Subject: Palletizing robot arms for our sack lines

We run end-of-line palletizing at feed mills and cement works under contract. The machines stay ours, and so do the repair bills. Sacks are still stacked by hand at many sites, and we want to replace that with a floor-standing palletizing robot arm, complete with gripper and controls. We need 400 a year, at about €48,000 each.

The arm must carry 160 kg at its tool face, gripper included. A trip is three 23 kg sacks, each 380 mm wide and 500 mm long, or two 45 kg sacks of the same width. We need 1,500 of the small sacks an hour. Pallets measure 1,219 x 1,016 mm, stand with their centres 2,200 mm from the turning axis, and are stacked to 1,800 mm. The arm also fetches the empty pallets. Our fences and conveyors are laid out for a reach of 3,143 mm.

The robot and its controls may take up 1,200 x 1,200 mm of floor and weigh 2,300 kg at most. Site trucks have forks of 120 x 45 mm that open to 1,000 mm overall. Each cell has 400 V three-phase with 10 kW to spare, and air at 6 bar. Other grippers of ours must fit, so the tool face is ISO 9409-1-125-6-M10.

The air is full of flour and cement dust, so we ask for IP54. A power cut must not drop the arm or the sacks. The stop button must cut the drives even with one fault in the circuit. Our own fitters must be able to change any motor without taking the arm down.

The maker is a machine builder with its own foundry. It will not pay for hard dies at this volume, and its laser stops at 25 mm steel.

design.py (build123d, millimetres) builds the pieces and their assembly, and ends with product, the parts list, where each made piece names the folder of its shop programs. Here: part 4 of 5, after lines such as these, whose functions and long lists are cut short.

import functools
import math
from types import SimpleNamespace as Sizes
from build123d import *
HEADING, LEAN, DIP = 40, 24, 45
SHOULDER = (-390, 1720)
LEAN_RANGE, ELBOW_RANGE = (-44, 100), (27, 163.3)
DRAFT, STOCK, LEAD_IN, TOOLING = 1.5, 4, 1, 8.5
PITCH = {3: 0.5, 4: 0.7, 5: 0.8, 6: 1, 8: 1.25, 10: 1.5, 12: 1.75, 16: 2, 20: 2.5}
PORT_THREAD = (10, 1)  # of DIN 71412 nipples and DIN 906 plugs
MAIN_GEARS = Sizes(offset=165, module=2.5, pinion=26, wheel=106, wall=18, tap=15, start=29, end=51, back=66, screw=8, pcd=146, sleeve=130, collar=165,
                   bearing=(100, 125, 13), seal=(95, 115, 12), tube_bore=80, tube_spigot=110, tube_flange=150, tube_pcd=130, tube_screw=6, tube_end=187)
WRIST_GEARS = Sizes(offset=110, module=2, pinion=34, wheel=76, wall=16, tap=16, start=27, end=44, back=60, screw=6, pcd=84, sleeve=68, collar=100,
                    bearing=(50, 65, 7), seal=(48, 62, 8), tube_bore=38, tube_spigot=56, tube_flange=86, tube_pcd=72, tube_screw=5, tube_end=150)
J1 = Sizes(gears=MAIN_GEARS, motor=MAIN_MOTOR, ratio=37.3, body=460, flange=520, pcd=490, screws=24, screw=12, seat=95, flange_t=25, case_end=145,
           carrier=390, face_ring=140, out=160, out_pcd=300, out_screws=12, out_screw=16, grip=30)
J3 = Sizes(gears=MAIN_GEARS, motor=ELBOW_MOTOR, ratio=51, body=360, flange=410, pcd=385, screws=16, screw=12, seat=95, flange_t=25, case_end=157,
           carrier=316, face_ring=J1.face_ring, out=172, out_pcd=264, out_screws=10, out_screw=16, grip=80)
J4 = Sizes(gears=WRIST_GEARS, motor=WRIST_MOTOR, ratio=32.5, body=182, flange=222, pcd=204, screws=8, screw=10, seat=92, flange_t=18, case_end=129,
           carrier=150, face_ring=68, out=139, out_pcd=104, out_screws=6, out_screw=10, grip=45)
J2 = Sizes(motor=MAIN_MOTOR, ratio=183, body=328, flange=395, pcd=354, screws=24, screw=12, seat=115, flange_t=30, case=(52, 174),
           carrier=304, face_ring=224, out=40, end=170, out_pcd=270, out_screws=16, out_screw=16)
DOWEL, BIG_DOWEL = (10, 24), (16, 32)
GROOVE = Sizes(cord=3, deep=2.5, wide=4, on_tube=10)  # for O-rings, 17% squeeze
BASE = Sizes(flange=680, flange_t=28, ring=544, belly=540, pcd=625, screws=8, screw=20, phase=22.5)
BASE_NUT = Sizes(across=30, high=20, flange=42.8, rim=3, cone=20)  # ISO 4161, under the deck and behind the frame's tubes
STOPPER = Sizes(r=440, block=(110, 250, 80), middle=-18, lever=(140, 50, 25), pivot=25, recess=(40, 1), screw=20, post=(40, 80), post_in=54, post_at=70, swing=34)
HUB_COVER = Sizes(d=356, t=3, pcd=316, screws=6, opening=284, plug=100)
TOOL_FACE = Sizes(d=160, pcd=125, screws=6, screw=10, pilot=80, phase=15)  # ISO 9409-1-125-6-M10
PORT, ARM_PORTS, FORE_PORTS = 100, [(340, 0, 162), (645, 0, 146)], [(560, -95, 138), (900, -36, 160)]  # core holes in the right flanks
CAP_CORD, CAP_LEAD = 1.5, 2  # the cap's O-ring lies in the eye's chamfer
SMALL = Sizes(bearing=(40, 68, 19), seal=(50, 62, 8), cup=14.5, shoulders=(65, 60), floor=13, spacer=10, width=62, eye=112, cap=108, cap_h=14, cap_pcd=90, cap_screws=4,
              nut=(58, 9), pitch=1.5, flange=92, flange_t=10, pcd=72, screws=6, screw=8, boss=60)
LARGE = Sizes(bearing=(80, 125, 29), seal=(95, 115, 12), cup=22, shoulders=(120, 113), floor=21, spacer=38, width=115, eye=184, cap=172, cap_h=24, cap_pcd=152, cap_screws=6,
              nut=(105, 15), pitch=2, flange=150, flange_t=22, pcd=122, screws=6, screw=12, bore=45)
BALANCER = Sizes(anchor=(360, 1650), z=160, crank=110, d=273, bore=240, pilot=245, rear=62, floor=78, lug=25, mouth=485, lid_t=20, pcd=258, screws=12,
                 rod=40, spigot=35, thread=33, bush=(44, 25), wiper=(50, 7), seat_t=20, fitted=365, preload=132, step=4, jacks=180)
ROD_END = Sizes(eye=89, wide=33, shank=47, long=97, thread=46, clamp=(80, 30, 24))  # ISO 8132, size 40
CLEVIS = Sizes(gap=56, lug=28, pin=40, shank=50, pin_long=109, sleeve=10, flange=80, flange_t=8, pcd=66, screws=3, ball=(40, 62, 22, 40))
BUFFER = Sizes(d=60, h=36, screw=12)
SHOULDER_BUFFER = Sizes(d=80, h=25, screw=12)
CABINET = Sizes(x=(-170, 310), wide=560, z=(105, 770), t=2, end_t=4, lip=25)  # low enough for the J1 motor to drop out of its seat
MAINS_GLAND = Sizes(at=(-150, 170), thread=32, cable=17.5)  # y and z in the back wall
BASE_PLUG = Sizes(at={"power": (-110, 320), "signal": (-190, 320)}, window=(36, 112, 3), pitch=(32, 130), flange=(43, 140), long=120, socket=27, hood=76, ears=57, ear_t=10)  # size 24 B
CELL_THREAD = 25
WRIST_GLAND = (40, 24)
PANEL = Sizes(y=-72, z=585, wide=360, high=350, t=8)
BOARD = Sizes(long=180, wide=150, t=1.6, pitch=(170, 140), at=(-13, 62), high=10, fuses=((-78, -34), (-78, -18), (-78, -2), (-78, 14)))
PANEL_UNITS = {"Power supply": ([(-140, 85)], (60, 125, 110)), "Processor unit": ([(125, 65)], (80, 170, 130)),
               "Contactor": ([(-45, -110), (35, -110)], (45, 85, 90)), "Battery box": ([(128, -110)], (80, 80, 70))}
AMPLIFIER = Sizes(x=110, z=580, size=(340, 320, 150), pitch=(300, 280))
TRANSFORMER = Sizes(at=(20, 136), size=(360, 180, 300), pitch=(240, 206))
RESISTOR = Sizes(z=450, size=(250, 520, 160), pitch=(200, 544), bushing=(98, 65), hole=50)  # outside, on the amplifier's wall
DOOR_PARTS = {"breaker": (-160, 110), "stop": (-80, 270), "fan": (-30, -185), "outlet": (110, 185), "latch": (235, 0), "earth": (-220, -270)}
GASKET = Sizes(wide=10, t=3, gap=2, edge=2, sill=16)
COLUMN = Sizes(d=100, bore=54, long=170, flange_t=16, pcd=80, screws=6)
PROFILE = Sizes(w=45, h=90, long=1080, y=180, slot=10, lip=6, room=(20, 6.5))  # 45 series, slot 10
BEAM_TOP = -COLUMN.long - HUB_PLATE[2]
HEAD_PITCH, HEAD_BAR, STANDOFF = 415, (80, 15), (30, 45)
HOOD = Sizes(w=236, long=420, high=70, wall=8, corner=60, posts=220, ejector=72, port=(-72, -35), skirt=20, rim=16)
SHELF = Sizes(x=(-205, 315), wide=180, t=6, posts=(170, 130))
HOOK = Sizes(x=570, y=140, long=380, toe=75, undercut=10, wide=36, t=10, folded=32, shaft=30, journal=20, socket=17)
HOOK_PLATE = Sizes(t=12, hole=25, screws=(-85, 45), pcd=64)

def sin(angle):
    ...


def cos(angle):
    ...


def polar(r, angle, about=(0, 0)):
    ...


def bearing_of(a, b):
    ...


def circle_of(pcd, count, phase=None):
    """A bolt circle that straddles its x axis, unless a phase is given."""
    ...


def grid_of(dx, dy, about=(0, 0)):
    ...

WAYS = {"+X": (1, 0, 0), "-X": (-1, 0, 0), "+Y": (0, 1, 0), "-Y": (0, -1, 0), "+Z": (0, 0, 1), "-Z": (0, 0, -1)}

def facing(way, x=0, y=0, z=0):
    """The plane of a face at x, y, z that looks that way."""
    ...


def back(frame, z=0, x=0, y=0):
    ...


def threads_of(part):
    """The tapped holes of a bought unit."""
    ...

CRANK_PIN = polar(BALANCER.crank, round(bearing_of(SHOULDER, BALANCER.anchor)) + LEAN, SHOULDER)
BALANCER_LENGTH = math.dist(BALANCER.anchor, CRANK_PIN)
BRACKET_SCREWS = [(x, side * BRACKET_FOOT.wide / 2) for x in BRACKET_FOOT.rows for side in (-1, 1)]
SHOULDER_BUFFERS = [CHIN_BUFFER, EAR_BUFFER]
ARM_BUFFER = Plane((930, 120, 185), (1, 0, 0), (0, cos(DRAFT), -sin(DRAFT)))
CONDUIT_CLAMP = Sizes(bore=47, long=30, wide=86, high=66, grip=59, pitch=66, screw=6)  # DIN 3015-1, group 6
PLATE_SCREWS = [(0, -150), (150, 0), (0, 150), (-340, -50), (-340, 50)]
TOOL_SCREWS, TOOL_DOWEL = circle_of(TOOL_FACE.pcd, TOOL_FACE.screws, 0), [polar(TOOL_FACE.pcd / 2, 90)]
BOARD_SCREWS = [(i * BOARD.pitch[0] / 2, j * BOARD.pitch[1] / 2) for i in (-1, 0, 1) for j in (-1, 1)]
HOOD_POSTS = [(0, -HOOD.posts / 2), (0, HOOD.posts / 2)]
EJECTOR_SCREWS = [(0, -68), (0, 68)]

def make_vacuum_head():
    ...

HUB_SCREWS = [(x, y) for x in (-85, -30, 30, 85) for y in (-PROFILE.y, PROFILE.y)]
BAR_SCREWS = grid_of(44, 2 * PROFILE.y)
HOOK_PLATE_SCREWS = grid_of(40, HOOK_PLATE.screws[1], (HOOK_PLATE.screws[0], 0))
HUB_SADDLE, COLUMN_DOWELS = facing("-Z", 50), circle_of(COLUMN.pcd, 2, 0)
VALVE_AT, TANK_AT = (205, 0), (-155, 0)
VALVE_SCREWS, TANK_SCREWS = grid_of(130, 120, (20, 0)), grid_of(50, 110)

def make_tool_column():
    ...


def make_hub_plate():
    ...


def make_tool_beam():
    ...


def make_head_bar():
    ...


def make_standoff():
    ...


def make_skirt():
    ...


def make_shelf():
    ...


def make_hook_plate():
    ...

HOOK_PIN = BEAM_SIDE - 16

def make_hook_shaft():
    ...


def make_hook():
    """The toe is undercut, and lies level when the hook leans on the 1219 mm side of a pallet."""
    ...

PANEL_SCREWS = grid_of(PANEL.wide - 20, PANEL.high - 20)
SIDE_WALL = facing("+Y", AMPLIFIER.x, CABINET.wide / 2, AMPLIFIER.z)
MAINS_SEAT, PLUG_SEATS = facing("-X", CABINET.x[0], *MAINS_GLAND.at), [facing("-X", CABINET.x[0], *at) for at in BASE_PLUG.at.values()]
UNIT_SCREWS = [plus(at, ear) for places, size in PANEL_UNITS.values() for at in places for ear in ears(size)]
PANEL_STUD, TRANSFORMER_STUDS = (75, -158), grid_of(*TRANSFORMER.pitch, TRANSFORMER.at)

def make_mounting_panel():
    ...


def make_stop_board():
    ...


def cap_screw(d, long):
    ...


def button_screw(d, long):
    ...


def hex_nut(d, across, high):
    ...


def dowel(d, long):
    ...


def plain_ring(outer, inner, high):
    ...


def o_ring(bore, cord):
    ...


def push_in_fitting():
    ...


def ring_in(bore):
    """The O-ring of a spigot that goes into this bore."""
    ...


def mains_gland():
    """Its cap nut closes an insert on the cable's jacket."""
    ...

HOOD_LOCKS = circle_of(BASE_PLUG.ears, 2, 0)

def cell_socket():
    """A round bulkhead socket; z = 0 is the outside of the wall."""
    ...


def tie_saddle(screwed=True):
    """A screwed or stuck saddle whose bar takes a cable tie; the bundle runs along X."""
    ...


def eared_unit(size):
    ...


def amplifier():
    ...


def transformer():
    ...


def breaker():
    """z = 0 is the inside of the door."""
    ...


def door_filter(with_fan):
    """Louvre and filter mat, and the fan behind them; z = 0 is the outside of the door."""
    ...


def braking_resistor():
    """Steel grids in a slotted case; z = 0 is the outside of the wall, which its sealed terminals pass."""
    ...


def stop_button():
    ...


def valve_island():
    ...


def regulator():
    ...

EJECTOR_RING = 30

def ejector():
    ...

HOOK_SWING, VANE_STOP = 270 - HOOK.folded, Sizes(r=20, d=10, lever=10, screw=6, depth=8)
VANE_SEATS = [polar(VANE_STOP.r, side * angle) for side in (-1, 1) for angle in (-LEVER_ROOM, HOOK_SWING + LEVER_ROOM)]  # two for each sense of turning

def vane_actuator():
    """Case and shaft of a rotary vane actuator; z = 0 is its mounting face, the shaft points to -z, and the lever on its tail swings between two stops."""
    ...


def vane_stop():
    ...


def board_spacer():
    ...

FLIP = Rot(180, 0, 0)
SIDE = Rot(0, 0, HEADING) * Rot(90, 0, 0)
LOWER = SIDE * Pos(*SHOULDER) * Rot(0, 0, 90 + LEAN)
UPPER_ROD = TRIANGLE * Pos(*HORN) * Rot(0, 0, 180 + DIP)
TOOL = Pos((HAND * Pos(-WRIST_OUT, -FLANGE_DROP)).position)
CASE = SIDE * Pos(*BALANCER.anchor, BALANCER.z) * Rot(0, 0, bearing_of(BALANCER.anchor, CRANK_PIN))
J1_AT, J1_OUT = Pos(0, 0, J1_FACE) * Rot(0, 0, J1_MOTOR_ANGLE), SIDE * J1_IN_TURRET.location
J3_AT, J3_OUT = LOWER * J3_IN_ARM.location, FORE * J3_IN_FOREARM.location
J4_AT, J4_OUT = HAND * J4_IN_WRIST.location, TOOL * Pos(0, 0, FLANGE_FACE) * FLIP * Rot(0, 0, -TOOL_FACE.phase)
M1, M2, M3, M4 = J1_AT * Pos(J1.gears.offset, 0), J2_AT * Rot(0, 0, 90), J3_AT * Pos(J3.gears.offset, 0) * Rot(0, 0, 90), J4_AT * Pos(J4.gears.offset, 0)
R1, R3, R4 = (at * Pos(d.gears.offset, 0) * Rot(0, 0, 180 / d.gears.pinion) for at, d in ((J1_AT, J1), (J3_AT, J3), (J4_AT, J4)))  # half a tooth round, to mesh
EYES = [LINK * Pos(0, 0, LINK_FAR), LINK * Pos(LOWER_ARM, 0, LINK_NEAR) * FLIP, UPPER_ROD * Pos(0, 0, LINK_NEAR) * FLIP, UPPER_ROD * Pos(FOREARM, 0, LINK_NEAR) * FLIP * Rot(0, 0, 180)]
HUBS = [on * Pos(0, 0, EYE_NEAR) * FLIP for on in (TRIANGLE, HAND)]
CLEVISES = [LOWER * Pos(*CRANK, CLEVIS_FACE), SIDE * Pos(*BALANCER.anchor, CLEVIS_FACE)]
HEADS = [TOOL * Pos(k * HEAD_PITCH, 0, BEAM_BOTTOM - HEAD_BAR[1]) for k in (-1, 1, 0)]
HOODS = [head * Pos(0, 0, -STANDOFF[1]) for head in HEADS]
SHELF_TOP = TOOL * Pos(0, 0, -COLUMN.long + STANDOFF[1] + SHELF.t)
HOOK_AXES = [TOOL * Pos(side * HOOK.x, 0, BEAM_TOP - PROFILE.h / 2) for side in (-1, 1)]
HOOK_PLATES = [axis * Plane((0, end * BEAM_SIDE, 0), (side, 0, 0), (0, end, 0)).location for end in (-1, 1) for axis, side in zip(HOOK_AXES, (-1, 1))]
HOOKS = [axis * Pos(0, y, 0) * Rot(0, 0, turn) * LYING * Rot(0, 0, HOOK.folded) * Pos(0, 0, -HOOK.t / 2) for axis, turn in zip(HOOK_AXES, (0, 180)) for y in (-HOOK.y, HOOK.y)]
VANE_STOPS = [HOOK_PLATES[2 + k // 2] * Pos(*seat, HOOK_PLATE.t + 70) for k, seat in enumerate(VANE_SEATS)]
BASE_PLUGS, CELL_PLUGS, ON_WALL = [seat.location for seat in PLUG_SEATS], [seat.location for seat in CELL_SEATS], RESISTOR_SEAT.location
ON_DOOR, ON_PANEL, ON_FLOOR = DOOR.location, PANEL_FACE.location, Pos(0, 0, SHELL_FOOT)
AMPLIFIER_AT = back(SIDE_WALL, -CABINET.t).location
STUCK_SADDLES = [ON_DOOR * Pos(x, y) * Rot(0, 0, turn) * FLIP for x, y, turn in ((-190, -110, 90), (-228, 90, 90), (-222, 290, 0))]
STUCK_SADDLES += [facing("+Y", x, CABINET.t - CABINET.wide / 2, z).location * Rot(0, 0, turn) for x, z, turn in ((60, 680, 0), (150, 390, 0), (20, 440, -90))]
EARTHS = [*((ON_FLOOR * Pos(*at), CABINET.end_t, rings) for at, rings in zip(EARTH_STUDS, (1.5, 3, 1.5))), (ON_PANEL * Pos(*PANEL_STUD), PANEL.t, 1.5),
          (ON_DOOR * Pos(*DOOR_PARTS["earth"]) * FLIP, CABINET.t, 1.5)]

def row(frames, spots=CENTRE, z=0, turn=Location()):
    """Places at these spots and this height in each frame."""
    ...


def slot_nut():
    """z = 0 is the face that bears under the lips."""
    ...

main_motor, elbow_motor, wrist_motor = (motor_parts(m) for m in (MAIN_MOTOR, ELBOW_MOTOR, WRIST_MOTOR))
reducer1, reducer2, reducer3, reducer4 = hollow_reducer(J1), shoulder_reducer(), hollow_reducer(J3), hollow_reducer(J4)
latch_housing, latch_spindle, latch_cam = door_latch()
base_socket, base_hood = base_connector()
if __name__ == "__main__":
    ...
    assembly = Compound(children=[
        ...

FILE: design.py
        *[p * tie_saddle(False) for p in STUCK_SADDLES],  # Cabinet saddle
        ON_DOOR * Pos(*DOOR_PARTS["breaker"]) * breaker(),  # Main breaker-1
        ON_DOOR * Pos(*DOOR_PARTS["fan"], CABINET.t) * door_filter(True),  # Fan-1
        ON_DOOR * Pos(*DOOR_PARTS["outlet"], CABINET.t) * door_filter(False),  # Outlet filter-1
        ON_DOOR * Pos(*DOOR_PARTS["stop"], CABINET.t) * stop_button(),  # Stop button-1
        ON_DOOR * Pos(*DOOR_PARTS["stop"]) * FLIP * hex_nut(22, 27, 6),  # Stop button nut-1
        ON_PANEL * Pos(0, 0, -PANEL.t) * make_mounting_panel(),  # Mounting panel-1
        *[p * button_screw(5, 10) for p in row(ON_PANEL, PANEL_SCREWS, -PANEL.t - CABINET.t, FLIP)],  # Panel screw

        *[p * eared_unit(PANEL_UNITS["Power supply"][1]) for p in row(ON_PANEL, PANEL_UNITS["Power supply"][0])],  # Power supply
        *[p * eared_unit(PANEL_UNITS["Processor unit"][1]) for p in row(ON_PANEL, PANEL_UNITS["Processor unit"][0])],  # Processor unit
        *[p * eared_unit(PANEL_UNITS["Contactor"][1]) for p in row(ON_PANEL, PANEL_UNITS["Contactor"][0])],  # Contactor
        *[p * eared_unit(PANEL_UNITS["Battery box"][1]) for p in row(ON_PANEL, PANEL_UNITS["Battery box"][0])],  # Battery box
        *[p * button_screw(5, 12) for p in row(ON_PANEL, UNIT_SCREWS, 5)],  # Unit screw
        *[p * board_spacer() for p in row(ON_PANEL * Pos(*BOARD.at), BOARD_SCREWS)],  # Board spacer
        ON_PANEL * Pos(*BOARD.at, BOARD.high) * make_stop_board(),  # Stop board-1
        *[p * cap_screw(3, 6) for p in row(ON_PANEL * Pos(*BOARD.at), BOARD_SCREWS, BOARD.high + BOARD.t)],  # Board screw
        AMPLIFIER_AT * amplifier(),  # Servo amplifier-1
        *[p * button_screw(6, 12) for p in row(SIDE_WALL.location, grid_of(*AMPLIFIER.pitch))],  # Amplifier screw
        ON_FLOOR * Pos(*TRANSFORMER.at) * transformer(),  # Transformer-1
        *[p * plain_ring(8, 0, 25) for p in row(ON_FLOOR, TRANSFORMER_STUDS, -CABINET.end_t)],  # Transformer stud
        *[p * hex_nut(8, 13, 9.2) for p in row(ON_FLOOR, TRANSFORMER_STUDS, 7)],  # Transformer nut
        ON_WALL * braking_resistor(),  # Braking resistor-1
        *[p * plain_ring(6, 0, 16) for p in row(ON_WALL, grid_of(*RESISTOR.pitch), -CABINET.t)],  # Resistor stud
        *[p * hex_nut(6, 10, 5.2) for p in row(ON_WALL, grid_of(*RESISTOR.pitch), 3)],  # Resistor nut
        *[on * Pos(0, 0, -sheet) * plain_ring(6, 0, 20) for on, sheet, _ in EARTHS],  # Earth stud
        *[on * Pos(0, 0, rings) * plain_ring(11, 6.4, 0.7) for on, _, rings in EARTHS],  # Earth lock washer
        *[on * Pos(0, 0, rings + 0.7) * hex_nut(6, 10, 7) for on, _, rings in EARTHS],  # Earth nut
        MAINS_SEAT.location * mains_gland(),  # Mains gland-1
        back(MAINS_SEAT, -CABINET.t).location * hex_nut(MAINS_GLAND.thread, 36, 4),  # Gland nut-1
        *[p * base_socket for p in BASE_PLUGS],  # Base socket
        *[p * base_hood for p in BASE_PLUGS],  # Base hood
        *[p * cap_screw(6, 20) for p in row(BASE_PLUGS, HOOD_LOCKS, BASE_PLUG.socket + BASE_PLUG.ear_t)],  # Locking screw
        *[p * cap_screw(4, 14) for p in row(BASE_PLUGS, grid_of(*BASE_PLUG.pitch), 4)],  # Socket screw
        *[p * hex_nut(4, 7, 5) for p in row(BASE_PLUGS, grid_of(*BASE_PLUG.pitch), -CABINET.t, FLIP)],  # Socket nut
        CELL_PLUGS[0] * cell_socket(),  # Pendant socket-1
        CELL_PLUGS[1] * cell_socket(),  # Guard socket-1
        CELL_PLUGS[2] * cell_socket(),  # Network socket-1
        *[p * hex_nut(CELL_THREAD, 30, 4) for p in row(CELL_PLUGS, z=-CABINET.t, turn=FLIP)],  # Bulkhead nut

        TOOL * Rot(0, 0, 180) * make_tool_column(),  # Tool column-1
        *[p * cap_screw(10, 30) for p in row(TOOL, TOOL_SCREWS, -COLUMN.flange_t, FLIP)],  # Flange screw
        TOOL * Pos(0, 0, BEAM_TOP) * make_hub_plate(),  # Hub plate-1
        *[p * cap_screw(10, 55) for p in row(TOOL, circle_of(COLUMN.pcd, COLUMN.screws), BEAM_TOP, FLIP)],  # Column screw
        *[p * dowel(*DOWEL) for p in row(TOOL, COLUMN_DOWELS, -COLUMN.long - 5 - DOWEL[1] / 2)],  # Column dowel
        *[TOOL * facing("+X", 0, side * PROFILE.y, BEAM_TOP - PROFILE.h / 2).location * make_tool_beam() for side in (-1, 1)],  # Tool beam
        *[p * slot_nut() for p in row(TOOL, HUB_SCREWS, BEAM_TOP - PROFILE.lip) + row(HEADS, BAR_SCREWS, HEAD_BAR[1] + PROFILE.lip, FLIP) + row(HOOK_PLATES, HOOK_PLATE_SCREWS, -PROFILE.lip)],  # Slot nut
        *[p * cap_screw(8, 50) for p in row(TOOL, HUB_SCREWS, -COLUMN.long)],  # Hub screw
        *[p * make_head_bar() for p in HEADS],  # Head bar
        *[p * cap_screw(8, 25) for p in row(HEADS, BAR_SCREWS, 0, FLIP)],  # Bar screw
        *[p * make_standoff() for p in row(TOOL, grid_of(*SHELF.posts), -COLUMN.long) + row(HOODS, HOOD_POSTS)],  # Standoff
        *[p * make_vacuum_head() for p in row(HOODS, z=-HOOD.high)],  # Vacuum head
        *[p * make_skirt() for p in row(HOODS, z=-HOOD.high - HOOD.skirt)],  # Skirt
        *[p * cap_screw(10, 70) for p in row(HOODS, HOOD_POSTS, -HOOD.wall - 3.5, FLIP)],  # Head screw
        *[p * plain_ring(16, 10.7, 1.5) for p in row(HOODS, HOOD_POSTS, -HOOD.wall - 2, FLIP)],  # Head washer
        *[p * o_ring(EJECTOR_RING, GROOVE.cord) for p in row(HOODS, [(HOOD.ejector, 0)], GROOVE.deep / 2)],  # Ejector O-ring
        *[p * Pos(HOOD.ejector, 0) * ejector() for p in HOODS],  # Ejector
        *[p * Pos(HOOD.ejector, 0) * cap_screw(6, 16) for p in row(HOODS, EJECTOR_SCREWS, 6)],  # Ejector screw
        *[p * push_in_fitting() for p in row(HOODS, [HOOD.port])],  # Hood fitting
        SHELF_TOP * Pos(0, 0, -SHELF.t) * make_shelf(),  # Shelf-1
        *[p * cap_screw(10, 70) for p in row(SHELF_TOP, grid_of(*SHELF.posts))],  # Shelf screw
        SHELF_TOP * Pos(*VALVE_AT) * valve_island(),  # Valve island-1
        SHELF_TOP * Pos(*TANK_AT) * regulator(),  # Hook valve-1
        *[p * cap_screw(6, 16) for at, spots in ((VALVE_AT, VALVE_SCREWS), (TANK_AT, TANK_SCREWS)) for p in row(SHELF_TOP * Pos(*at), spots, -SHELF.t, FLIP)],  # Valve screw
        *[p * make_hook_plate() for p in HOOK_PLATES],  # Hook plate
        *[p * cap_screw(8, 22) for p in row(HOOK_PLATES, HOOK_PLATE_SCREWS, HOOK_PLATE.t)],  # Hook plate screw
        *[p * plain_ring(HOOK_PLATE.hole + 0.05, HOOK.journal, HOOK_PLATE.t) for p in HOOK_PLATES[:2]],  # Hook bush
        *[p * facing("+Y").location * make_hook_shaft() for p in HOOK_AXES],  # Hook shaft
        *[p * make_hook() for p in HOOKS],  # Pallet hook
        *[p * vane_actuator()[0] for p in row(HOOK_PLATES[2:], z=HOOK_PLATE.t)],  # Hook actuator case
        *[p * vane_actuator()[1] for p in row(HOOK_PLATES[2:], z=HOOK_PLATE.t)],  # Hook actuator shaft
        *[p * vane_stop() for p in VANE_STOPS],  # Hook actuator stop
        *[p * cap_screw(6, 80) for p in row(HOOK_PLATES[2:], circle_of(HOOK_PLATE.pcd, 4), HOOK_PLATE.t + 70)],  # Actuator screw
        *[p * facing("+X", -HOOK.shaft / 2, HOOK_PIN).location * dowel(5, HOOK.shaft) for p in HOOK_AXES],  # Cross pin
    ])

    # ============================================================ pieces
    YELLOW, GREY, DARK = "#f0cd1e paint", "#66727f paint", "#26282b paint"
    IRON, CAST_ALU, ALU, MILD = "ductile iron", "aluminium A356", "aluminium 6061-T6", "mild steel S235"
    SPRING_COPIES = [f"{name} spring-1" for name in ("Outer", "Middle", "Inner")]
    pieces = {}

    def made(material, finish, *names, **more):
        pieces.update({name: {"folder": name.lower().replace(" ", "_"), "material": material, "finish": finish, **more} for name in names})

    def bought(what, *names, **more):
        pieces.update({name: {"bought": what, **more} for name in names})

    def unit(what, name, finish, grams, part=None, material="steel", **more):
        bought(what, name, finish=finish, material=material, grams=grams, **({"threads": threads_of(part)} if part and threads_of(part) else {}), **more)

    def thread(male, d, pitch, z0, z1, at=(0, 0)):
        return {"male": male, "d": d, "pitch": pitch, "from": [*at, z0], "to": [*at, z1]}

    made(MILD, GREY, "Foot", "Leg", "Rail", "Bearer", "Fork pocket", "Gusset", "Lifting lug", "Deck", "Stop block")
    made("steel DC01", "#77838f paint", "Cabinet shell", "Cabinet floor", "Cabinet roof", "Cabinet door", "Door sill")
    made(IRON, "#4a5159 paint", "J1 housing")
    made(IRON, YELLOW, "Turret", "Post", "Lower arm", "Balancer bracket")
    made(CAST_ALU, YELLOW, "Forearm", "Triangle", "Rear link", "Wrist housing")
    made(CAST_ALU, "aluminium", "Vacuum head")
    made("structural steel S355", YELLOW, "Rod eye", "Rod tube", "Balancer lug", "Balancer bottom", "Balancer case", "Balancer lid")
    made(MILD, YELLOW, "Hose mast", "Hub cover", "Elbow plate")
    made("ABS", "#f0cd1e plastic", "Elbow cover")
    made("alloy steel 42CrMo4", YELLOW, "Pivot pin")
    made("alloy steel 42CrMo4", "blackened steel", "Stub shaft", "Clevis pin")
    made("alloy steel 42CrMo4", "chrome", "Balancer rod")
    made("case-hardening steel 16MnCr5", "steel", "Main pinion", "Wrist pinion", "Main centre gear", "Wrist centre gear")
    made("steel C45", "blackened steel", "Tool flange", "Main cable tube", "Wrist cable tube", "Spring seat", "Small spacer", "Large spacer", "Clevis sleeve", "Stop dog")
    made("structural steel S355", "blackened steel", "Stop lever")
    made("steel C45", DARK, "Small cap", "Large cap", "Wrist cap")
    made("steel C45", YELLOW, "Post cap", folder="small_cap")
    made("spring steel", "blackened steel", *(name[:-2] for name in SPRING_COPIES))
    made(ALU, "aluminium", "Tool column", "Hub plate", "Head bar", "Standoff", "Shelf", "Hook plate", "Mounting panel")
    made("aluminium 6063-T6", "aluminium", "Tool beam")
    made("stainless steel 304", "stainless steel", "Hook shaft", "Pallet hook")
    made("foam", "black foam", "Skirt")
    made("FR4", "green plastic", "Stop board")

    for name, parts, what, grams in (
            ("Main motor", main_motor, "AC servo motor 7 kW 400 V, 53 N m, 160 N m peak, 4000 rpm, IP65, with 24 V holding brake and absolute encoder", (27000, 9000, 6000, 1000)),
            ("Elbow motor", elbow_motor, "AC servo motor 5.5 kW 400 V, 30 N m, 88 N m peak, 5000 rpm, IP65, with 24 V holding brake and absolute encoder", (15500, 5600, 4000, 700)),
            ("Wrist motor", wrist_motor, "AC servo motor 2.5 kW 400 V, 8 N m, 32 N m peak, 4000 rpm, IP65, with 24 V holding brake and absolute encoder", (5500, 2000, 2000, 500))):
        unit(what, f"{name} stator", "black paint", grams[0])
        unit(what, f"{name} rotor", "steel", grams[1], parts.rotor)
        unit(what, f"{name} brake", "black paint", grams[2])
        unit(what, f"{name} encoder", "#c0281e plastic", grams[3], material="PA6-GF30")
    for name, parts, what, grams in (
            ("J1", reducer1, f"hollow cycloidal reducer {J1.ratio}:1, 4900 N m, with main bearings and seal", (38000, 80000, 3000)),
            ("J2", reducer2, f"cycloidal reducer {J2.ratio}:1, 7000 N m, with main bearings, seal and input gear", (24000, 68000, 1000)),
            ("J3", reducer3, f"hollow cycloidal reducer {J3.ratio}:1, 4400 N m, with main bearings and seal", (23000, 51000, 3000)),
            ("J4", reducer4, f"hollow cycloidal reducer {J4.ratio}:1, 490 N m, with main bearings and seal", (5800, 8000, 800))):
        unit(what, f"{name} reducer case", "blackened steel", grams[0])
        unit(what, f"{name} reducer carrier", "steel", grams[1], parts.output)
        unit(what, f"{name} reducer input", "steel", grams[2], parts.input)
        bought("ORING {}x{}".format(*parts.o_ring), f"{name} case O-ring")
    for name, what, grams in (("Main gear", "deep groove ball bearing 6820 C3, 100 x 125 x 13", 310), ("Wrist gear", "deep groove ball bearing 6810 C3, 50 x 65 x 7", 52),
                              ("Small pivot", "tapered roller bearing 32008 X, 40 x 68 x 19", 270), ("Large pivot", "tapered roller bearing 32016 X, 80 x 125 x 29", 1270),
                              ("Anchor", "spherical plain bearing ISO 12240-1 W 40, hard chrome on PTFE fabric", 340)):
        for part in ("inner", "outer"):
            unit(what, f"{name} bearing {part} ring", "steel", grams / 2)
    for name, seal, grams in (("Main tube", MAIN_GEARS.seal, 70), ("Wrist tube", WRIST_GEARS.seal, 16), ("Small pivot", SMALL.seal, 15), ("Large pivot", LARGE.seal, 70)):
        unit("radial shaft seal DIN 3760 A {} x {} x {} NBR".format(*seal), f"{name} seal", "black rubber", grams, material="rubber NBR")
    # Cap screws are of class 12.9, and every screw goes in with threadlocker
    for size, *names in (
            ("M20x80", "Base"), ("M20x60", "Dog"), ("M16x80", "Bracket"), ("M16x55", "Post", "J1 carrier"), ("M16x65", "J2 carrier"), ("M16x110", "J3 carrier"), ("M12x30", "Stub", "Main motor"),
            ("M12x45", "J1 case", "J3 case"), ("M12x50", "J2 case"), ("M10x30", "Mast", "Flange"), ("M10x35", "J4 case"), ("M10x55", "Column"), ("M10x65", "J4 carrier"),
            ("M10x70", "Head", "Shelf"), ("M8x12", "Cabinet"), ("M8x20", "Shaft"), ("M8x22", "Hook plate"), ("M8x25", "Main gear", "Pin", "Bar"), ("M8x30", "Wrist motor"),
            ("M8x35", "Lid"), ("M8x50", "Hub"), ("M6x16", "Saddle", "Ejector", "Valve", "Main tube"), ("M6x18", "Small cap", "Large cap"),
            ("M6x20", "Wrist gear", "Clevis", "Locking"), ("M6x70", "Clamp"), ("M6x80", "Actuator"), ("M5x22", "Wrist tube"), ("M4x14", "Socket"), ("M3x6", "Board")):
        bought(f"ISO4762 {size}", *(f"{name} screw" for name in names))
    for size, *names in (("M6x16", "Elbow plate"), ("M6x12", "Hub cover", "Amplifier"), ("M5x16", "Hinge"), ("M5x12", "Door", "Unit"), ("M5x10", "Elbow cover", "Panel", "Latch")):
        bought(f"ISO7380 {size}", *(f"{name} screw" for name in names))
    bought("ISO2338 {}x{}".format(*DOWEL), "Dowel", "Column dowel", "Post dowel")
    bought("ISO2338 {}x{}".format(*BIG_DOWEL), "Base dowel", "Bracket dowel")
    bought("ISO2338 {}x{}".format(*STOPPER.post), "Stop post")
    bought("ISO10511 M4", "Socket nut")
    bought("ISO2338 5x30", "Cross pin")
    for name, stud, nut in (("Earth", "M6x20", "ISO7040 M6"), ("Transformer", "M8x25", "ISO7040 M8"), ("Resistor", "M6x16", "ISO4032 M6")):
        bought(f"STUD {stud}", f"{name} stud")
        bought(nut, f"{name} nut")
    bought("CLINCH M5", "Hinge nut")
    for name, bore in (("Main carrier", J1.face_ring), ("J2 carrier", J2.face_ring), ("Wrist carrier", J4.face_ring), ("Ejector", EJECTOR_RING),
                       ("Main tube", ring_in(MAIN_GEARS.tube_spigot)[0]), ("Wrist tube", ring_in(WRIST_GEARS.tube_spigot)[0])):
        bought(f"ORING {bore}x{GROOVE.cord}", f"{name} O-ring")
    for name, pivot in (("Small", SMALL), ("Large", LARGE)):
        bought(f"ORING {pivot.bearing[1]}x{CAP_CORD}", f"{name} cap O-ring")
    bought("ORING {}x{}".format(*main_motor.o_ring), "Main motor O-ring")
    bought("ORING {}x{}".format(*wrist_motor.o_ring), "Wrist motor O-ring")
    unit("parallel key DIN 6885 A 10 x 8 x 28", "Main key", "steel", 16)
    unit("parallel key DIN 6885 A 8 x 7 x 22", "Wrist key", "steel", 9)
    unit("toothed lock washer DIN 6798 A 6.4", "Earth lock washer", "zinc steel", 0.35)
    unit("shaft end washer 8.4 x 45 x 4", "Shaft washer", "blackened steel", 48)
    unit("locknut KM 8, M40 x 1.5, self-locking", "Small locknut", "steel", 85, threads=[thread(False, SMALL.bearing[0], SMALL.pitch, 0, SMALL.nut[1])])
    unit("locknut KM 16, M80 x 2, self-locking", "Large locknut", "steel", 400, threads=[thread(False, LARGE.bearing[0], LARGE.pitch, 0, LARGE.nut[1])])
    unit("hexagon flange nut ISO 4161 M20, class 12", "Base nut", "blackened steel", 90, threads=[thread(False, BASE.screw, PITCH[BASE.screw], 0, BASE_NUT.high)])
    unit("hexagon nut M33x2, all-metal locking", "Seat nut", "zinc steel", 290, threads=[thread(False, BALANCER.thread, 2, 0, 29)])
    unit("rod end ISO 8132 size 40, with a bearing of hard chrome on PTFE fabric and clamped M33 x 2 thread", "Rod end", "blackened steel", 1900,
         threads=[{"male": False, "d": BALANCER.thread, "pitch": 2, "from": [-ROD_END.long, 0, 0], "to": [ROD_END.thread - ROD_END.long, 0, 0]}])
    unit("rod end ISO 8132 size 40, with a bearing of hard chrome on PTFE fabric and clamped M33 x 2 thread", "Rod end ball", "steel", 170)
    unit("self-lubricating wrapped bush ISO 3547, 40 x 44 x 25", "Balancer bush", "bronze", 50)
    unit("rod wiper 40 x 50 x 7 in a steel case", "Rod wiper", "black rubber", 12, material="rubber NBR")
    for name in ("Grease", "Small cap", "Large cap"):
        unit("grease nipple DIN 71412 A M10 x 1", f"{name} nipple", "zinc steel", 7, threads=[thread(True, *PORT_THREAD, 0, -5.5)])
    for name in ("Drain", "Jack"):
        unit("taper screw plug DIN 906 M10 x 1", f"{name} plug", "zinc steel", 4, threads=[thread(True, *PORT_THREAD, 1, -7)])
    unit("push-in fitting M10 x 1 for 8 mm hose, with filter disc", "Hood fitting", "nickel", 12, material="brass", threads=[thread(True, *PORT_THREAD, 0, -7)])
    unit("shoulder screw ISO 7379, 25 x 25, M20", "Lever screw", "blackened steel", 280, threads=[thread(True, STOPPER.screw, PITCH[STOPPER.screw], 0, -27)])
    unit("hardened washer DIN 7349, 17 x 40 x 6", "J3 carrier washer", "blackened steel", 48)
    unit("felt ring 50 x 72 x 7", "Felt ring", "grey felt", 5, material="felt")
    unit("nylon end bush for an 80 mm bore", "Tube bush", "black plastic", 20, material="PA6")
    for part, grams in (("housing", 700), ("stem", 900)):
        unit("rotary union with slip ring, two air passages of 8 mm and twelve rings of 2 A", f"Union {part}", "aluminium", grams, material="aluminium")
    unit("bonded seal washer M10, 10.7 x 16 x 1.5", "Head washer", "zinc steel", 1.2)
    for name in ("Elbow cover", "Latch"):
        unit("washer DIN 7349, 5.3 x 15 x 2", f"{name} washer", "zinc steel", 2.4)
    unit("PTFE guide band 9.7 x 1.5, cut from the roll", "Guide ring", "grey plastic", 22, material="PTFE", flexible=True)
    unit(f"rubber blanking plug for a {TOOLING} mm hole", "Hole plug", "#f0cd1e plastic", 0.7, material="rubber EPDM")
    for leaf in ("wall", "door"):
        unit("die-cast corner hinge with a stop at 90 degrees", f"Hinge {leaf} leaf", "#77838f paint", 230, material="zinc")
    unit("quarter-turn latch M22 with hexagon socket, sprung and with stops", "Latch housing", "chrome", 48, material="zinc", threads=[thread(True, 22, 1.5, CABINET.t, -16)])
    unit("quarter-turn latch M22 with hexagon socket, sprung and with stops", "Latch spindle", "chrome", 20, latch_spindle, "zinc")
    unit("thin nut M22 x 1.5", "Latch nut", "zinc steel", 10, threads=[thread(False, 22, 1.5, 0, 5)])
    unit("cranked cam for a quarter-turn latch, 8 mm square", "Latch cam", "zinc steel", 26)
    unit("urethane buffer 60 x 36 with M12 stud", "Buffer", "black rubber", 160, material="TPU", threads=[thread(True, BUFFER.screw, PITCH[BUFFER.screw], 0, -15)])
    unit("urethane buffer 80 x 25, 95 Shore A, on a steel plate with M12 stud", "Shoulder buffer", "black rubber", 230, material="TPU",
         threads=[thread(True, SHOULDER_BUFFER.screw, PITCH[SHOULDER_BUFFER.screw], 0, -15)])
    unit(f"pipe clamp DIN 3015-1 for {CONDUIT_CLAMP.bore} mm, lower half", "Clamp foot", "black plastic", 35, material="PP")
    unit(f"pipe clamp DIN 3015-1 for {CONDUIT_CLAMP.bore} mm, upper half", "Clamp top", "black plastic", 35, material="PP")
    unit(f"rubber blanking plug for a {PORT} mm hole", "Port plug", "#f0cd1e plastic", 55, material="rubber EPDM")
    unit("screw-on cable tie saddle", "Tie saddle", "black plastic", 7, material="PA6")
    unit("self-adhesive cable tie saddle", "Cabinet saddle", "black plastic", 9, material="PA6")
    unit("split strain-relief grommet for a {} mm hole, {} bore".format(*WRIST_GLAND), "Wrist grommet", "black rubber", 17, material="rubber NBR")
    unit(f"snap-in blanking cap for a {HUB_COVER.plug} mm hole", "Hub plug", "black plastic", 35, material="LDPE")
    unit("cable gland M32 x 1.5 with strain relief, clamps 13 to 21 mm", "Mains gland", "nickel", 110, material="brass", threads=[thread(True, MAINS_GLAND.thread, 1.5, 0, -11)])
    unit("gland locknut M32 x 1.5", "Gland nut", "nickel", 11, material="brass", threads=[thread(False, MAINS_GLAND.thread, 1.5, 0, 4)])
    unit("heavy-duty connector 24 B, 690 V: metal bulkhead housing with coded modular insert and screen clamps", "Base socket", "aluminium", 380, material="aluminium",
         threads=[thread(False, 6, 1, BASE_PLUG.socket, BASE_PLUG.socket - 14, lock) for lock in HOOD_LOCKS])
    unit("heavy-duty connector 24 B, 690 V: metal hood for screw locking, with coded modular insert and EMC gland", "Base hood", "aluminium", 620, material="aluminium")
    for name, what in (("Pendant", "M23, 12 poles"), ("Guard", "M23, 9 poles"), ("Network", "RJ45, screened")):
        unit(f"bulkhead socket {what}, IP67", f"{name} socket", "nickel", 60, material="brass", threads=[thread(True, CELL_THREAD, 1.5, 0, -14)])
    unit("gland locknut M25 x 1.5", "Bulkhead nut", "nickel", 9, material="brass", threads=[thread(False, CELL_THREAD, 1.5, 0, 4)])
    unit("self-adhesive EPDM foam strip 10 x 3", "Door gasket", "black foam", 12, material="foam")
    unit("six-channel servo amplifier 400 V 3-phase 11 kW, 120 A peak a channel, with brake outputs, 1000 V resistor terminals, tool I/O fused at 1.25 A, and fans", "Servo amplifier", "aluminium", 17000, amplifier(), "aluminium")
    unit("three-phase isolating transformer 380 to 575 V / 400 V, 10 kVA, with thermal cut-out and fused 200 V tap", "Transformer", "dark grey paint", 72000, transformer())
    unit("door-mounted circuit breaker 400 V 20 A, 3-pole, with rotary handle", "Main breaker", "black plastic", 700, breaker(), "PA6-GF30 V0")
    unit("filter fan 24 V 24 W, 250 m3/h, IP54, with louvre, mat and finger guard", "Fan", "#77838f plastic", 1100, material="ABS V0")
    unit("outlet filter 250 x 250, IP54, with louvre and mat", "Outlet filter", "#77838f plastic", 550, material="ABS V0")
    unit("filter fan 24 V 3 W, 50 m3/h, IP54, with louvre and mat", "Elbow fan", "dark grey plastic", 190, material="ABS V0")
    unit("emergency stop button 22 mm, two NC contacts", "Stop button", "#c0281e plastic", 60, material="PA6", threads=[thread(True, 22, 1, 0, -14)])
    unit("ring nut M22 x 1", "Stop button nut", "black plastic", 3, material="PA6", threads=[thread(False, 22, 1, 0, 6)])
    unit("enclosed power supply 200 V to 24 V 240 W", "Power supply", "aluminium", 900, material="aluminium")
    unit("robot processor unit 24 V 30 W with Ethernet, pendant port, servo bus, two-channel position and speed monitor and two safety contacts", "Processor unit", "#f0cd1e plastic", 1500, material="PC-ABS V0")
    unit("contactor 3-pole 40 A, coil 24 V 5 W, with mirror contact", "Contactor", "grey plastic", 520, material="PA6-GF30 V0")
    unit("encoder battery box 6 V with four D cells and a 1 A fuse", "Battery box", "black plastic", 700, material="ABS")
    unit("enclosed steel-grid braking resistor 16 ohm 4 kW with thermostat", "Braking resistor", "zinc steel", 9500)
    unit("hexagon spacer M3 x 10, male and female", "Board spacer", "brass", 2, material="brass", threads=[thread(True, 3, 0.5, 0, -6), thread(False, 3, 0.5, BOARD.high, 3)])
    unit("valve island 24 V, five valves, the three for vacuum normally open, with three vacuum switches", "Valve island", "aluminium", 3200, valve_island(), "aluminium")
    unit("5/2 solenoid valve 24 V with regulator and gauge", "Hook valve", "aluminium", 1400, regulator(), "aluminium")
    unit("multistage vacuum ejector with silencer and non-return flap, 900 l/min", "Ejector", "dark grey plastic", 450, material="PA6-GF30")
    unit("T-slot nut M8 for slot 10", "Slot nut", "zinc steel", 18, slot_nut())
    unit("sintered bronze bush 20 x 25 x 12", "Hook bush", "bronze", 15, material="sintered bronze")
    ACTUATOR = "pneumatic rotary vane actuator, size 80, 18 N m at 6 bar, with two stops that are set within 270 degrees"
    unit(ACTUATOR, "Hook actuator case", "aluminium", 1200, material="aluminium", threads=[thread(False, VANE_STOP.screw, 1, 70, 69 - VANE_STOP.depth, seat) for seat in VANE_SEATS])
    unit(ACTUATOR, "Hook actuator shaft", "steel", 400)
    unit(ACTUATOR, "Hook actuator stop", "steel", 8, threads=[thread(True, VANE_STOP.screw, 1, 0, -VANE_STOP.depth)])

    # ============================================================ bodies and order of assembly
    def spot(frame, x=0, y=0, z=0):
        return [round(v, 4) for v in (frame * Pos(x, y, z)).position]

    def way(frame, x=0, y=0, z=0):
        return [round(v, 7) for v in ((frame * Pos(x, y, z)).position - frame.position).normalized()]

    def batch(name, count, nth=0):
        return [f"{name}-{nth * count + k + 1}" for k in range(count)]

    UP, DOWN, EAST, WEST, NORTH, SOUTH = (list(WAYS[w]) for w in ("+Z", "-Z", "+X", "-X", "+Y", "-Y"))
    LEFT, RIGHT, AFT = way(SIDE, z=1), way(SIDE, z=-1), way(SIDE, x=1)
    bodies, joins = {"base": []}, []

    def put(body, copies, source, travel=100, **more):
        """A step of the order; it also gives the copies to their body, or to one body each."""
        copies = [copies] if isinstance(copies, str) else copies
        for k, copy in enumerate(copies):
            bodies.setdefault(body if isinstance(body, str) else body[k], []).append(copy)
        return {"put": copies, "from": source, "travel": travel, **more}

    def group(name, steps, source, travel, **more):
        return [{"group": name, "steps": steps}, {"put": [f"@{name}"], "from": source, "travel": travel, **more}]

    def join(kind, ones, others):
        ones, others = ([c] if isinstance(c, str) else c for c in (ones, others))
        joins.extend([one, others[k % len(others)], kind] for k, one in enumerate(ones))

    def tube_steps(joint, size, nth, fixed, at):
        """The tube slides into the gear's bearing once the reducer has centred it."""
        inward, outward, tube = way(at, z=1), way(at, z=-1), f"{size} cable tube-{nth + 1}"
        dressed, union = [put(fixed, tube, outward), put(fixed, f"{size} tube O-ring-{nth + 1}", inward, 220)], []
        if size == "Main":
            join("press", batch("Tube bush", 2, nth), tube)
            dressed += [put(fixed, bush, source) for bush, source in zip(batch("Tube bush", 2, nth), (outward, inward))]
        else:
            union = [put([fixed, "tool"], ["Union housing-1", "Union stem-1"], outward, 300)]
        below = 100 * (joint == "J1")  # from under the pedestal's rails
        return [*group(f"{joint} tube", dressed, outward, 220 + below), *union, put(fixed, batch(f"{size} tube screw", 4, nth), outward, 160),
                put(fixed, [f"Grease nipple-{joint[1]}", f"Drain plug-{joint[1]}"], outward, 30 + below)]

    def reducer_steps(joint, drive, size, nth, fixed, moving, at):
        """Dowel and bearing are pressed in before the gear goes on, while the backs of carrier and gear can lie on an anvil."""
        inward, outward, gear = way(at, z=1), way(at, z=-1), f"{size} centre gear-{nth + 1}"
        rings = [f"{size} gear bearing {part} ring-{nth + 1}" for part in ("inner", "outer")]
        join("press", rings[1], gear)
        return [*group(f"{joint} reducer", [
            put([fixed, moving, f"{joint} gear"], [f"{joint} reducer {part}-1" for part in ("case", "carrier", "input")], inward),
            put(moving, f"Dowel-{joint[1]}", inward), put(fixed, f"{joint} case O-ring-1", outward),
            *group(f"{joint} centre gear", [put(f"{joint} gear", gear, outward), put([fixed, f"{joint} gear"], rings, outward)], outward, 100),
            put(f"{joint} gear", batch(f"{size} gear screw", 6, nth), outward), put(moving, f"{size} carrier O-ring-{nth + 1}", inward)], inward, 220),
            put(fixed, batch(f"{joint} case screw", drive.screws), inward), *tube_steps(joint, size, nth, fixed, at)]

    def motor_steps(joint, motor, size, nth, shaft, fixed, at):
        inward, outward, rotor = way(at, z=1), way(at, z=-1), f"{joint} rotor"
        wheel = [put(rotor, "J2 reducer input-1", inward)] if joint == "J2" else [put(rotor, f"{size} pinion-{nth + 1}", inward), put(rotor, f"Shaft washer-{shaft}", inward)]
        return [*group(f"{joint} motor", [
            put([fixed, rotor, fixed, fixed], [motor.format(part) for part in ("stator", "rotor", "brake", "encoder")], outward),
            put(fixed, f"{size} motor O-ring-{nth + 1}", inward), put(rotor, f"{size} key-{nth + 1}", way(at, x=1), 20), *wheel,
            put(rotor, f"Shaft screw-{shaft}", inward, 160)], outward, 200),
            put(fixed, batch(f"{size} motor screw", 4, nth), outward, 450)]

    def eye_steps(size, nth, eye, shaft, housing, at):
        """Seal, two bearings and their spacer go into an eye from the cap's side."""
        out = way(at, z=1)
        rings = [[f"{size} pivot bearing {part} ring-{2 * nth + k}" for part in ("inner", "outer")] for k in (1, 2)]
        join("press", [f"{size} pivot seal-{nth + 1}", rings[0][1], rings[1][1]], housing)
        return [put(eye, f"{size} pivot seal-{nth + 1}", way(at, z=-1), 30), put([shaft, eye], rings[0], out, 140), put(eye, f"{size} spacer-{nth + 1}", out, 140), put([shaft, eye], rings[1], out, 140)]

    def closing_steps(size, pivot, nth, eye, shaft, cap, at):
        out = way(at, z=1)
        felt = [put(eye, "Felt ring-1", way(at, z=-1))] if cap == "Wrist cap-1" else []
        return [put(shaft, f"{size} locknut-{nth + 1}", out, 40),
                *group(f"{size} closure {nth + 1}", [put(eye, cap, out), put(eye, f"{size} cap O-ring-{nth + 1}", way(at, z=-1)), put(eye, f"{size} cap nipple-{nth + 1}", out), *felt], out, 40),
                put(eye, batch(f"{size} cap screw", pivot.cap_screws, nth), out, 40)]

    def pin_steps(nth, eye, shaft, cap):
        inward = way(EYES[nth], z=-1)
        return [put(shaft, f"Pivot pin-{nth + 1}", inward, 140), put(shaft, batch("Pin screw", SMALL.screws, nth), inward, 40), *closing_steps("Small", SMALL, nth, eye, shaft, cap, EYES[nth])]

    def head_steps(k):
        join("glue", f"Skirt-{k + 1}", f"Vacuum head-{k + 1}")
        return [*group(f"head {k + 1}", [
            put("tool", f"Vacuum head-{k + 1}", UP), put("tool", f"Skirt-{k + 1}", DOWN), put("tool", f"Ejector O-ring-{k + 1}", UP), put("tool", f"Ejector-{k + 1}", UP),
            put("tool", batch("Ejector screw", 2, k), UP), put("tool", f"Hood fitting-{k + 1}", UP), put("tool", batch("Standoff", 2, k + 2), UP)], DOWN, 200),
            put("tool", batch("Head washer", 2, k), DOWN), put("tool", batch("Head screw", 2, k), DOWN)]

    def hook_steps(k, body):
        join("weld", batch("Pallet hook", 2, k), f"Hook shaft-{k + 1}")  # TIG fillets
        join("press", [f"Hook bush-{k + 1}", f"Cross pin-{k + 1}"], [f"Hook plate-{k + 1}", f"Hook shaft-{k + 1}"])
        return [*group(body, [put(body, f"Hook shaft-{k + 1}", UP), put(body, f"Pallet hook-{2 * k + 1}", SOUTH), put(body, f"Pallet hook-{2 * k + 2}", NORTH)], UP, 200),
                put("tool", f"Hook plate-{k + 1}", SOUTH), put("tool", f"Hook bush-{k + 1}", SOUTH), put("tool", batch("Hook plate screw", 4, k), SOUTH),
                put("tool", f"Hook plate-{k + 3}", NORTH), put("tool", batch("Hook plate screw", 4, k + 2), NORTH),
                put(["tool", body, "tool", "tool"], [f"Hook actuator case-{k + 1}", f"Hook actuator shaft-{k + 1}", *batch("Hook actuator stop", 2, k)], NORTH),
                put("tool", batch("Actuator screw", 4, k), NORTH), put(body, f"Cross pin-{k + 1}", [WEST, EAST][k])]

    # The pedestal is MAG welded all round, the cabinet's ends are stitched, and the rod's eyes and the balancer's end have a seam all round.
    legs, rails = batch("Leg", 4), batch("Rail", 6)
    join("weld", legs, ["Foot-3", "Foot-4", "Foot-1", "Foot-2"])

    join("weld", rails[:4] * 2, legs[1:] + legs[:1] + legs[2:] + legs[:2])
    join("weld", legs, ["Fork pocket-2", "Fork pocket-1", "Fork pocket-1", "Fork pocket-2"])
    join("weld", batch("Gusset", 4), ["Leg-1", "Leg-4", "Leg-3", "Leg-2"])
    join("weld", batch("Gusset", 4), ["Rail-4", "Rail-2", "Rail-2", "Rail-4"])
    join("weld", batch("Lifting lug", 4), ["Rail-5", "Rail-5", "Rail-6", "Rail-6"])
    for k in (1, 2):
        join("weld", ["Rail-2", "Rail-4"], f"Bearer-{k}")
        join("weld", rails[4:], f"Fork pocket-{k}")
    join("weld", [*rails[4:], *batch("Fork pocket", 2), "Stop block-1"], "Deck-1")
    join("weld", ["Cabinet floor-1", "Cabinet roof-1"], "Cabinet shell-1")
    join("weld", batch("Door sill", 2), ["Cabinet floor-1", "Cabinet roof-1"])
    join("weld", batch("Rod eye", 2), "Rod tube-1")
    join("weld", ["Balancer lug-1", "Balancer case-1"], "Balancer bottom-1")
    join("press", ["Balancer bush-1", "Rod wiper-1"], "Balancer lid-1")
    join("press", "Anchor bearing outer ring-1", "Balancer lug-1")
    FLOOR_STUDS = batch("Earth stud", 3) + batch("Transformer stud", 4)
    join("press", FLOOR_STUDS, "Cabinet floor-1")
    join("press", batch("Hinge nut", 4) + batch("Resistor stud", 4), "Cabinet shell-1")
    join("press", "Earth stud-4", "Mounting panel-1")
    join("press", ["Earth stud-5", *batch("Hinge nut", 4, 1)], "Cabinet door-1")
    join("glue", ["Door gasket-1", *batch("Cabinet saddle", 6)], ["Cabinet door-1"] * 4 + ["Cabinet shell-1"] * 3)
    join("press", batch("Base dowel", 2), "Deck-1")
    join("press", batch("Post dowel", 2) + batch("Bracket dowel", 2), "Turret-1")
    join("press", batch("Stop post", 2), "Stop block-1")
    join("press", batch("Column dowel", 2), "Hub plate-1")
    # The J2 reducer's case shuts in its carrier's back, so that dowel is pressed into the turret's cheek.
    join("press", batch("Dowel", 5), ["J1 reducer carrier-1", "Turret-1", "J3 reducer carrier-1", "J4 reducer carrier-1", "Tool flange-1"])
    join("press", ["Rod end ball-1", "Anchor bearing inner ring-1"], batch("Clevis pin", 2))  # a light drive fit, between the lugs
    join("snap", ["Fan-1", "Outlet filter-1"], "Cabinet door-1")
    join("snap", ["Elbow fan-1", "Hub plug-1"], ["Elbow cover-1", "Hub cover-1"])
    join("glue", "Felt ring-1", "Wrist cap-1")
    join("press", batch("Hole plug", 8), ["Lower arm-1"] * 4 + ["Forearm-1"] * 4)
    join("press", batch("Port plug", 4), ["Lower arm-1"] * 2 + ["Forearm-1"] * 2)
    join("snap", "Wrist grommet-1", "Wrist cap-1")

    FORWARD, REARWARD = way(CASE, x=1), way(CASE, x=-1)
    order = [
        *group("pedestal", [
            put("base", batch("Foot", 4), UP), put("base", legs, UP), put("base", rails[:4:2], UP), put("base", rails[1:4:2], UP), put("base", batch("Bearer", 2), UP),
            put("base", batch("Gusset", 4), UP), put("base", batch("Fork pocket", 2), UP), put("base", rails[4:], UP), put("base", batch("Lifting lug", 4), UP),
            put("base", "Deck-1", UP), put("base", "Stop block-1", UP)], UP, 100),
        put("base", batch("Base dowel", 2) + batch("Stop post", 2), UP), put("base", "J1 housing-1", UP, 200), put("base", batch("Base screw", BASE.screws), UP),
        put("base", batch("Base nut", BASE.screws), DOWN),  # on seats kept free of paint; tightened crosswise to 600 N m while a key holds the screw
        put("stop lever", "Stop lever-1", UP), put("base", "Lever screw-1", UP),
        *reducer_steps("J1", J1, "Main", 0, "base", "turret", J1_AT),
        *group("turret", [put("turret", "Turret-1", UP), put("turret", "Dowel-2", LEFT), put("turret", "Main tube seal-1", DOWN), put("turret", ["Grease nipple-2", "Drain plug-2"], RIGHT),
                          *(put("turret", f"Shoulder buffer-{k}", way(SIDE * seat.location, z=1)) for k, seat in enumerate(SHOULDER_BUFFERS, 1)),
                          put("turret", "Stop dog-1", DOWN), put("turret", "Dog screw-1", DOWN), put("turret", batch("Post dowel", 2) + batch("Bracket dowel", 2), UP)], UP, 200),
        put("turret", batch("J1 carrier screw", J1.out_screws), UP),
        *motor_steps("J1", "Main motor {}-1", "Main", 0, 1, "base", R1),

        *group("lower arm", [
            put("lower arm", "Lower arm-1", LEFT), put("lower arm", "Buffer-1", way(LOWER * ARM_BUFFER.location, z=1)),
            *reducer_steps("J3", J3, "Main", 1, "lower arm", "forearm", J3_AT),
            *group("J2 reducer", [put(["lower arm", "turret"], ["J2 reducer case-1", "J2 reducer carrier-1"], RIGHT), put("lower arm", "J2 case O-ring-1", LEFT),
                                  put("turret", "J2 carrier O-ring-1", RIGHT)], RIGHT, 150),
            put("lower arm", batch("J2 case screw", J2.screws), RIGHT)], LEFT, 500),
        put("turret", batch("J2 carrier screw", J2.out_screws), RIGHT),
        *motor_steps("J2", "Main motor {}-2", "Main", 2, 4, "turret", M2),
        put("turret", "Post-1", UP), put("turret", batch("Post screw", 4), UP),
        put("turret", "Balancer bracket-1", UP), put("turret", batch("Bracket screw", len(BRACKET_SCREWS)), UP),

        *group("forearm", [
            put("forearm", "Forearm-1", RIGHT), put("forearm", "Main tube seal-2", LEFT), put("forearm", batch("Stub shaft", 2), RIGHT),
            put("forearm", batch("Stub screw", 2 * LARGE.screws), RIGHT, 180), put("forearm", batch("Tie saddle", 2), RIGHT, 260), put("forearm", batch("Saddle screw", 2), RIGHT, 260)], RIGHT, 400),
        put("forearm", batch("J3 carrier washer", J3.out_screws), RIGHT, 160), put("forearm", batch("J3 carrier screw", J3.out_screws), RIGHT, 160),
        *motor_steps("J3", "Elbow motor {}-1", "Main", 1, 2, "lower arm", R3),
        put("lower arm", "Elbow plate-1", LEFT, 300), put("lower arm", batch("Elbow plate screw", len(PLATE_SCREWS)), LEFT),

        *group("wrist", [
            put("wrist", "Wrist housing-1", UP), *eye_steps("Large", 1, "wrist", "forearm", "Wrist housing-1", HUBS[1]),
            *reducer_steps("J4", J4, "Wrist", 0, "wrist", "tool", J4_AT),
            *group("tool flange", [put("tool", "Tool flange-1", DOWN), put("tool", "Wrist tube seal-1", UP), put("tool", "Dowel-5", DOWN)], DOWN, 150),
            put("tool", batch("J4 carrier screw", J4.out_screws), DOWN),
            *motor_steps("J4", "Wrist motor {}-1", "Wrist", 0, 3, "wrist", R4)], RIGHT, 350),
        *closing_steps("Large", LARGE, 1, "wrist", "forearm", "Wrist cap-1", HUBS[1]),
        *group("triangle", [put("triangle", "Triangle-1", RIGHT), *eye_steps("Large", 0, "triangle", "forearm", "Triangle-1", HUBS[0])], RIGHT, 200),
        *closing_steps("Large", LARGE, 0, "triangle", "forearm", "Large cap-1", HUBS[0]),
        *group("rear link", [put("rear link", "Rear link-1", AFT), *eye_steps("Small", 0, "rear link", "turret", "Rear link-1", EYES[0]),
                             *eye_steps("Small", 1, "rear link", "triangle", "Rear link-1", EYES[1])], AFT, 400),
        *pin_steps(0, "rear link", "turret", "Post cap-1"), *pin_steps(1, "rear link", "triangle", "Small cap-1"),
        *group("upper rod", [
            put("upper rod", "Rod tube-1", UP), put("upper rod", "Rod eye-1", way(UPPER_ROD, x=-1)), put("upper rod", "Rod eye-2", way(UPPER_ROD, x=1)),
            *eye_steps("Small", 2, "upper rod", "triangle", "Rod eye-1", EYES[2]), *eye_steps("Small", 3, "upper rod", "wrist", "Rod eye-2", EYES[3])], RIGHT, 200),
        *pin_steps(2, "upper rod", "triangle", "Small cap-2"), *pin_steps(3, "upper rod", "wrist", "Small cap-3"),
        put("triangle", "Hose mast-1", LEFT, 600), put("triangle", batch("Mast screw", 2), LEFT, 600),

        put("turret", "Tie saddle-3", UP), put("turret", "Saddle screw-3", UP),
        put("turret", "Clamp foot-1", UP), put("lower arm", ["Clamp foot-2", "Clamp foot-3"], LEFT),

        put("tool", "Tool column-1", DOWN), put("tool", batch("Flange screw", TOOL_FACE.screws), DOWN),
        *group("tool frame", [
            put("tool", batch("Tool beam", 2), UP), put("tool", batch("Slot nut", 36), EAST, 1100),
            put("tool", "Hub plate-1", UP), put("tool", batch("Column dowel", 2), UP), put("tool", batch("Hub screw", len(HUB_SCREWS)), UP),
            put("tool", "Tie saddle-4", DOWN), put("tool", "Saddle screw-4", DOWN), put("tool", batch("Standoff", 4), UP),
            *group("valves", [put("tool", "Shelf-1", UP), put("tool", ["Valve island-1", "Hook valve-1"], UP), put("tool", batch("Valve screw", 8), DOWN)], UP, 100),
            put("tool", batch("Shelf screw", 4), UP), *hook_steps(0, "left hooks"), *hook_steps(1, "right hooks")], DOWN, 300),
        put("tool", batch("Column screw", COLUMN.screws), DOWN, 160), put("tool", batch("Head bar", 3), DOWN), put("tool", batch("Bar screw", 12), DOWN),
        *head_steps(0), *head_steps(1), *head_steps(2),

        *group("controller", [
            put("base", "Cabinet floor-1", UP), put("base", FLOOR_STUDS, DOWN), put("base", "Cabinet shell-1", UP), put("base", batch("Hinge nut", 4), NORTH),
            put("base", batch("Resistor stud", 4), SOUTH), put("base", "Cabinet roof-1", UP), put("base", batch("Door sill", 2), EAST), put("base", batch("Cabinet saddle", 3, 1), NORTH),
            put("base", ["Mains gland-1", *batch("Base socket", 2)], WEST), put("base", batch("Socket screw", 8), WEST), put("base", ["Gland nut-1", *batch("Socket nut", 8)], EAST),
            put("base", ["Pendant socket-1", "Guard socket-1", "Network socket-1"], SOUTH), put("base", batch("Bulkhead nut", 3), NORTH),
            *group("panel", [
                put("base", "Mounting panel-1", EAST), put("base", "Earth stud-4", WEST), put("base", batch("Board spacer", len(BOARD_SCREWS)), EAST),
                put("base", "Stop board-1", EAST), put("base", batch("Board screw", len(BOARD_SCREWS)), EAST),
                put("base", ["Power supply-1", "Processor unit-1", "Contactor-1", "Contactor-2", "Battery box-1"], EAST), put("base", batch("Unit screw", len(UNIT_SCREWS)), EAST)],
                EAST, 520, path=[[20, 0, 0], [0, 0, -GASKET.sill], [500, 0, 0]]),
            put("base", batch("Panel screw", 4), WEST),
            put("base", "Transformer-1", EAST, path=[[0, 0, 24], [500, 0, 0]]), put("base", batch("Transformer nut", 4), UP, 20),
            put("base", "Servo amplifier-1", EAST, path=[[0, -26, 0], [420, 0, 0]]), put("base", batch("Amplifier screw", 4), NORTH),
            put("base", batch("Earth lock washer", 3), UP, 30), put("base", batch("Earth nut", 3), UP, 30),
            put("base", "Earth lock washer-4", EAST, 30), put("base", "Earth nut-4", EAST, 30)], EAST, 800),
        put("base", batch("Cabinet screw", 4), UP, path=[[0, 0, 30], [450, 0, 0]]),
        put("base", "Braking resistor-1", NORTH, 300), put("base", batch("Resistor nut", 4), NORTH, 200),
        put("base", "Clamp foot-4", UP), put("base", batch("Base hood", 2), WEST), put("base", batch("Locking screw", 4), WEST),
        # The harnesses are laid here, and then their clamps are closed.
        put("base", "Clamp top-4", UP, path=[[0, 0, 30], [-600, 0, 0]]), put("base", batch("Clamp screw", 2, 3), UP, path=[[0, 0, 82], [-600, 0, 0]]),
        put("turret", "Clamp top-1", UP), put("turret", batch("Clamp screw", 2), UP),
        put("lower arm", ["Clamp top-2", "Clamp top-3"], LEFT), put("lower arm", batch("Clamp screw", 6)[2:], LEFT), put("wrist", "Wrist grommet-1", RIGHT, 30),
        put(["lower arm"] * 2 + ["forearm"] * 2, batch("Port plug", 4), RIGHT, 50), put(["lower arm"] * 4 + ["forearm"] * 4, batch("Hole plug", 8), LEFT, 12),
        put(["lower arm", "turret"], batch("Clevis sleeve", 2), LEFT, 260),
        *group("balancer", [
            put("balancer", "Balancer case-1", UP), put("balancer", "Balancer bottom-1", REARWARD), put("balancer", "Balancer lug-1", REARWARD), put("balancer", batch("Jack plug", 2), REARWARD),
            put(["turret", "balancer"], ["Anchor bearing inner ring-1", "Anchor bearing outer ring-1"], LEFT),
            *group("spring pack", [put("balancer rod", "Balancer rod-1", UP), put("balancer rod", "Spring seat-1", REARWARD), put("balancer rod", "Seat nut-1", REARWARD),
                                   put("balancer rod", "Guide ring-1", REARWARD, in_place="opened")], FORWARD, 450),
            put("balancer", SPRING_COPIES, FORWARD, 450),
            *group("balancer lid", [put("balancer", "Balancer lid-1", UP), put("balancer", "Balancer bush-1", FORWARD), put("balancer", "Rod wiper-1", FORWARD)], FORWARD, 150),
            put("balancer", batch("Lid screw", BALANCER.screws), FORWARD),
            put(["balancer rod", "lower arm"], ["Rod end-1", "Rod end ball-1"], FORWARD)], way(SIDE, cos(25), sin(25)), 400, turn={"at": spot(CLEVISES[0]), "axis": LEFT, "angle": 20}),
        put(["lower arm", "turret"], batch("Clevis pin", 2), LEFT, 260), put(["lower arm"] * CLEVIS.screws + ["turret"] * CLEVIS.screws, batch("Clevis screw", 2 * CLEVIS.screws), LEFT, 160),
        put("lower arm", "Hub cover-1", LEFT, 30), put("lower arm", batch("Hub cover screw", HUB_COVER.screws), LEFT, 20), put("lower arm", "Hub plug-1", LEFT, 20),
        *group("elbow cover", [put("lower arm", "Elbow cover-1", LEFT), put("lower arm", "Elbow fan-1", LEFT)], LEFT, 300),
        put("lower arm", batch("Elbow cover washer", 8), LEFT), put("lower arm", batch("Elbow cover screw", 8), LEFT),
        *group("door", [
            put("door", "Cabinet door-1", EAST), put("door", "Earth stud-5", EAST), put("door", batch("Hinge nut", 4, 1), WEST), put("door", ["Fan-1", "Outlet filter-1"], EAST),
            put("door", ["Main breaker-1", "Door gasket-1", *batch("Cabinet saddle", 3)], WEST), put("door", batch("Door screw", 4), EAST),
            put("door", "Stop button-1", EAST), put("door", "Stop button nut-1", WEST), put("door", "Earth lock washer-5", WEST), put("door", "Earth nut-5", WEST),
            put(["door", "latch"], ["Latch housing-1", "Latch spindle-1"], EAST), put("door", "Latch nut-1", WEST), *(put("latch", f"Latch {part}-1", WEST) for part in ("cam", "washer", "screw")),
            *(put(["base", "door"], [f"Hinge wall leaf-{k}", f"Hinge door leaf-{k}"], EAST) for k in (1, 2)), put("door", batch("Hinge screw", 4, 1), EAST)],
            EAST, 200, path=[[0, -11, 0], [200, 0, 0]]),
        put("base", batch("Hinge screw", 4), SOUTH, 30),
    ]

    # ============================================================ motion
    def hinge(name, on, moves, at, axis=LEFT, **more):
        return {"name": name, "type": "hinge", "on": on, "moves": moves, "at": spot(at), "axis": axis, **more}

    def hollow_drive(joint, drive, size, nth, on, at, motor, axis):
        """The centre gear follows the joint through the reducer, and the rotor follows the centre gear."""
        gear, rotor = f"{joint} gear", f"{joint} rotor"
        couples.append({"follows": gear, "drive": joint, "ratio": drive.ratio, "between": [f"{joint} reducer input-1", f"{joint} reducer carrier-1"], "unit": True})
        couples.append({"follows": rotor, "drive": gear, "ratio": -drive.gears.wheel / drive.gears.pinion, "between": [f"{size} pinion-{nth}", f"{size} centre gear-{nth}"]})
        return [hinge(gear, on, gear, at, axis), hinge(rotor, on, rotor, motor, axis)]

    def pose(turn, lean, dip, tool):
        return {"J1": turn, "J2": lean - LEAN, "J3": dip - DIP - (lean - LEAN), "J4": tool}

    ELBOW_ANGLE = 90 + LEAN - DIP
    STROKE = [math.dist(BALANCER.anchor, polar(BALANCER.crank, bearing_of(SHOULDER, CRANK_PIN) + lean - LEAN, SHOULDER)) - BALANCER_LENGTH for lean in (0, LEAN_RANGE[1])]
    couples = [{"follows": "J2 rotor", "drive": "J2", "ratio": -J2.ratio, "between": ["J2 reducer input-1", "J2 reducer case-1"], "unit": True}]
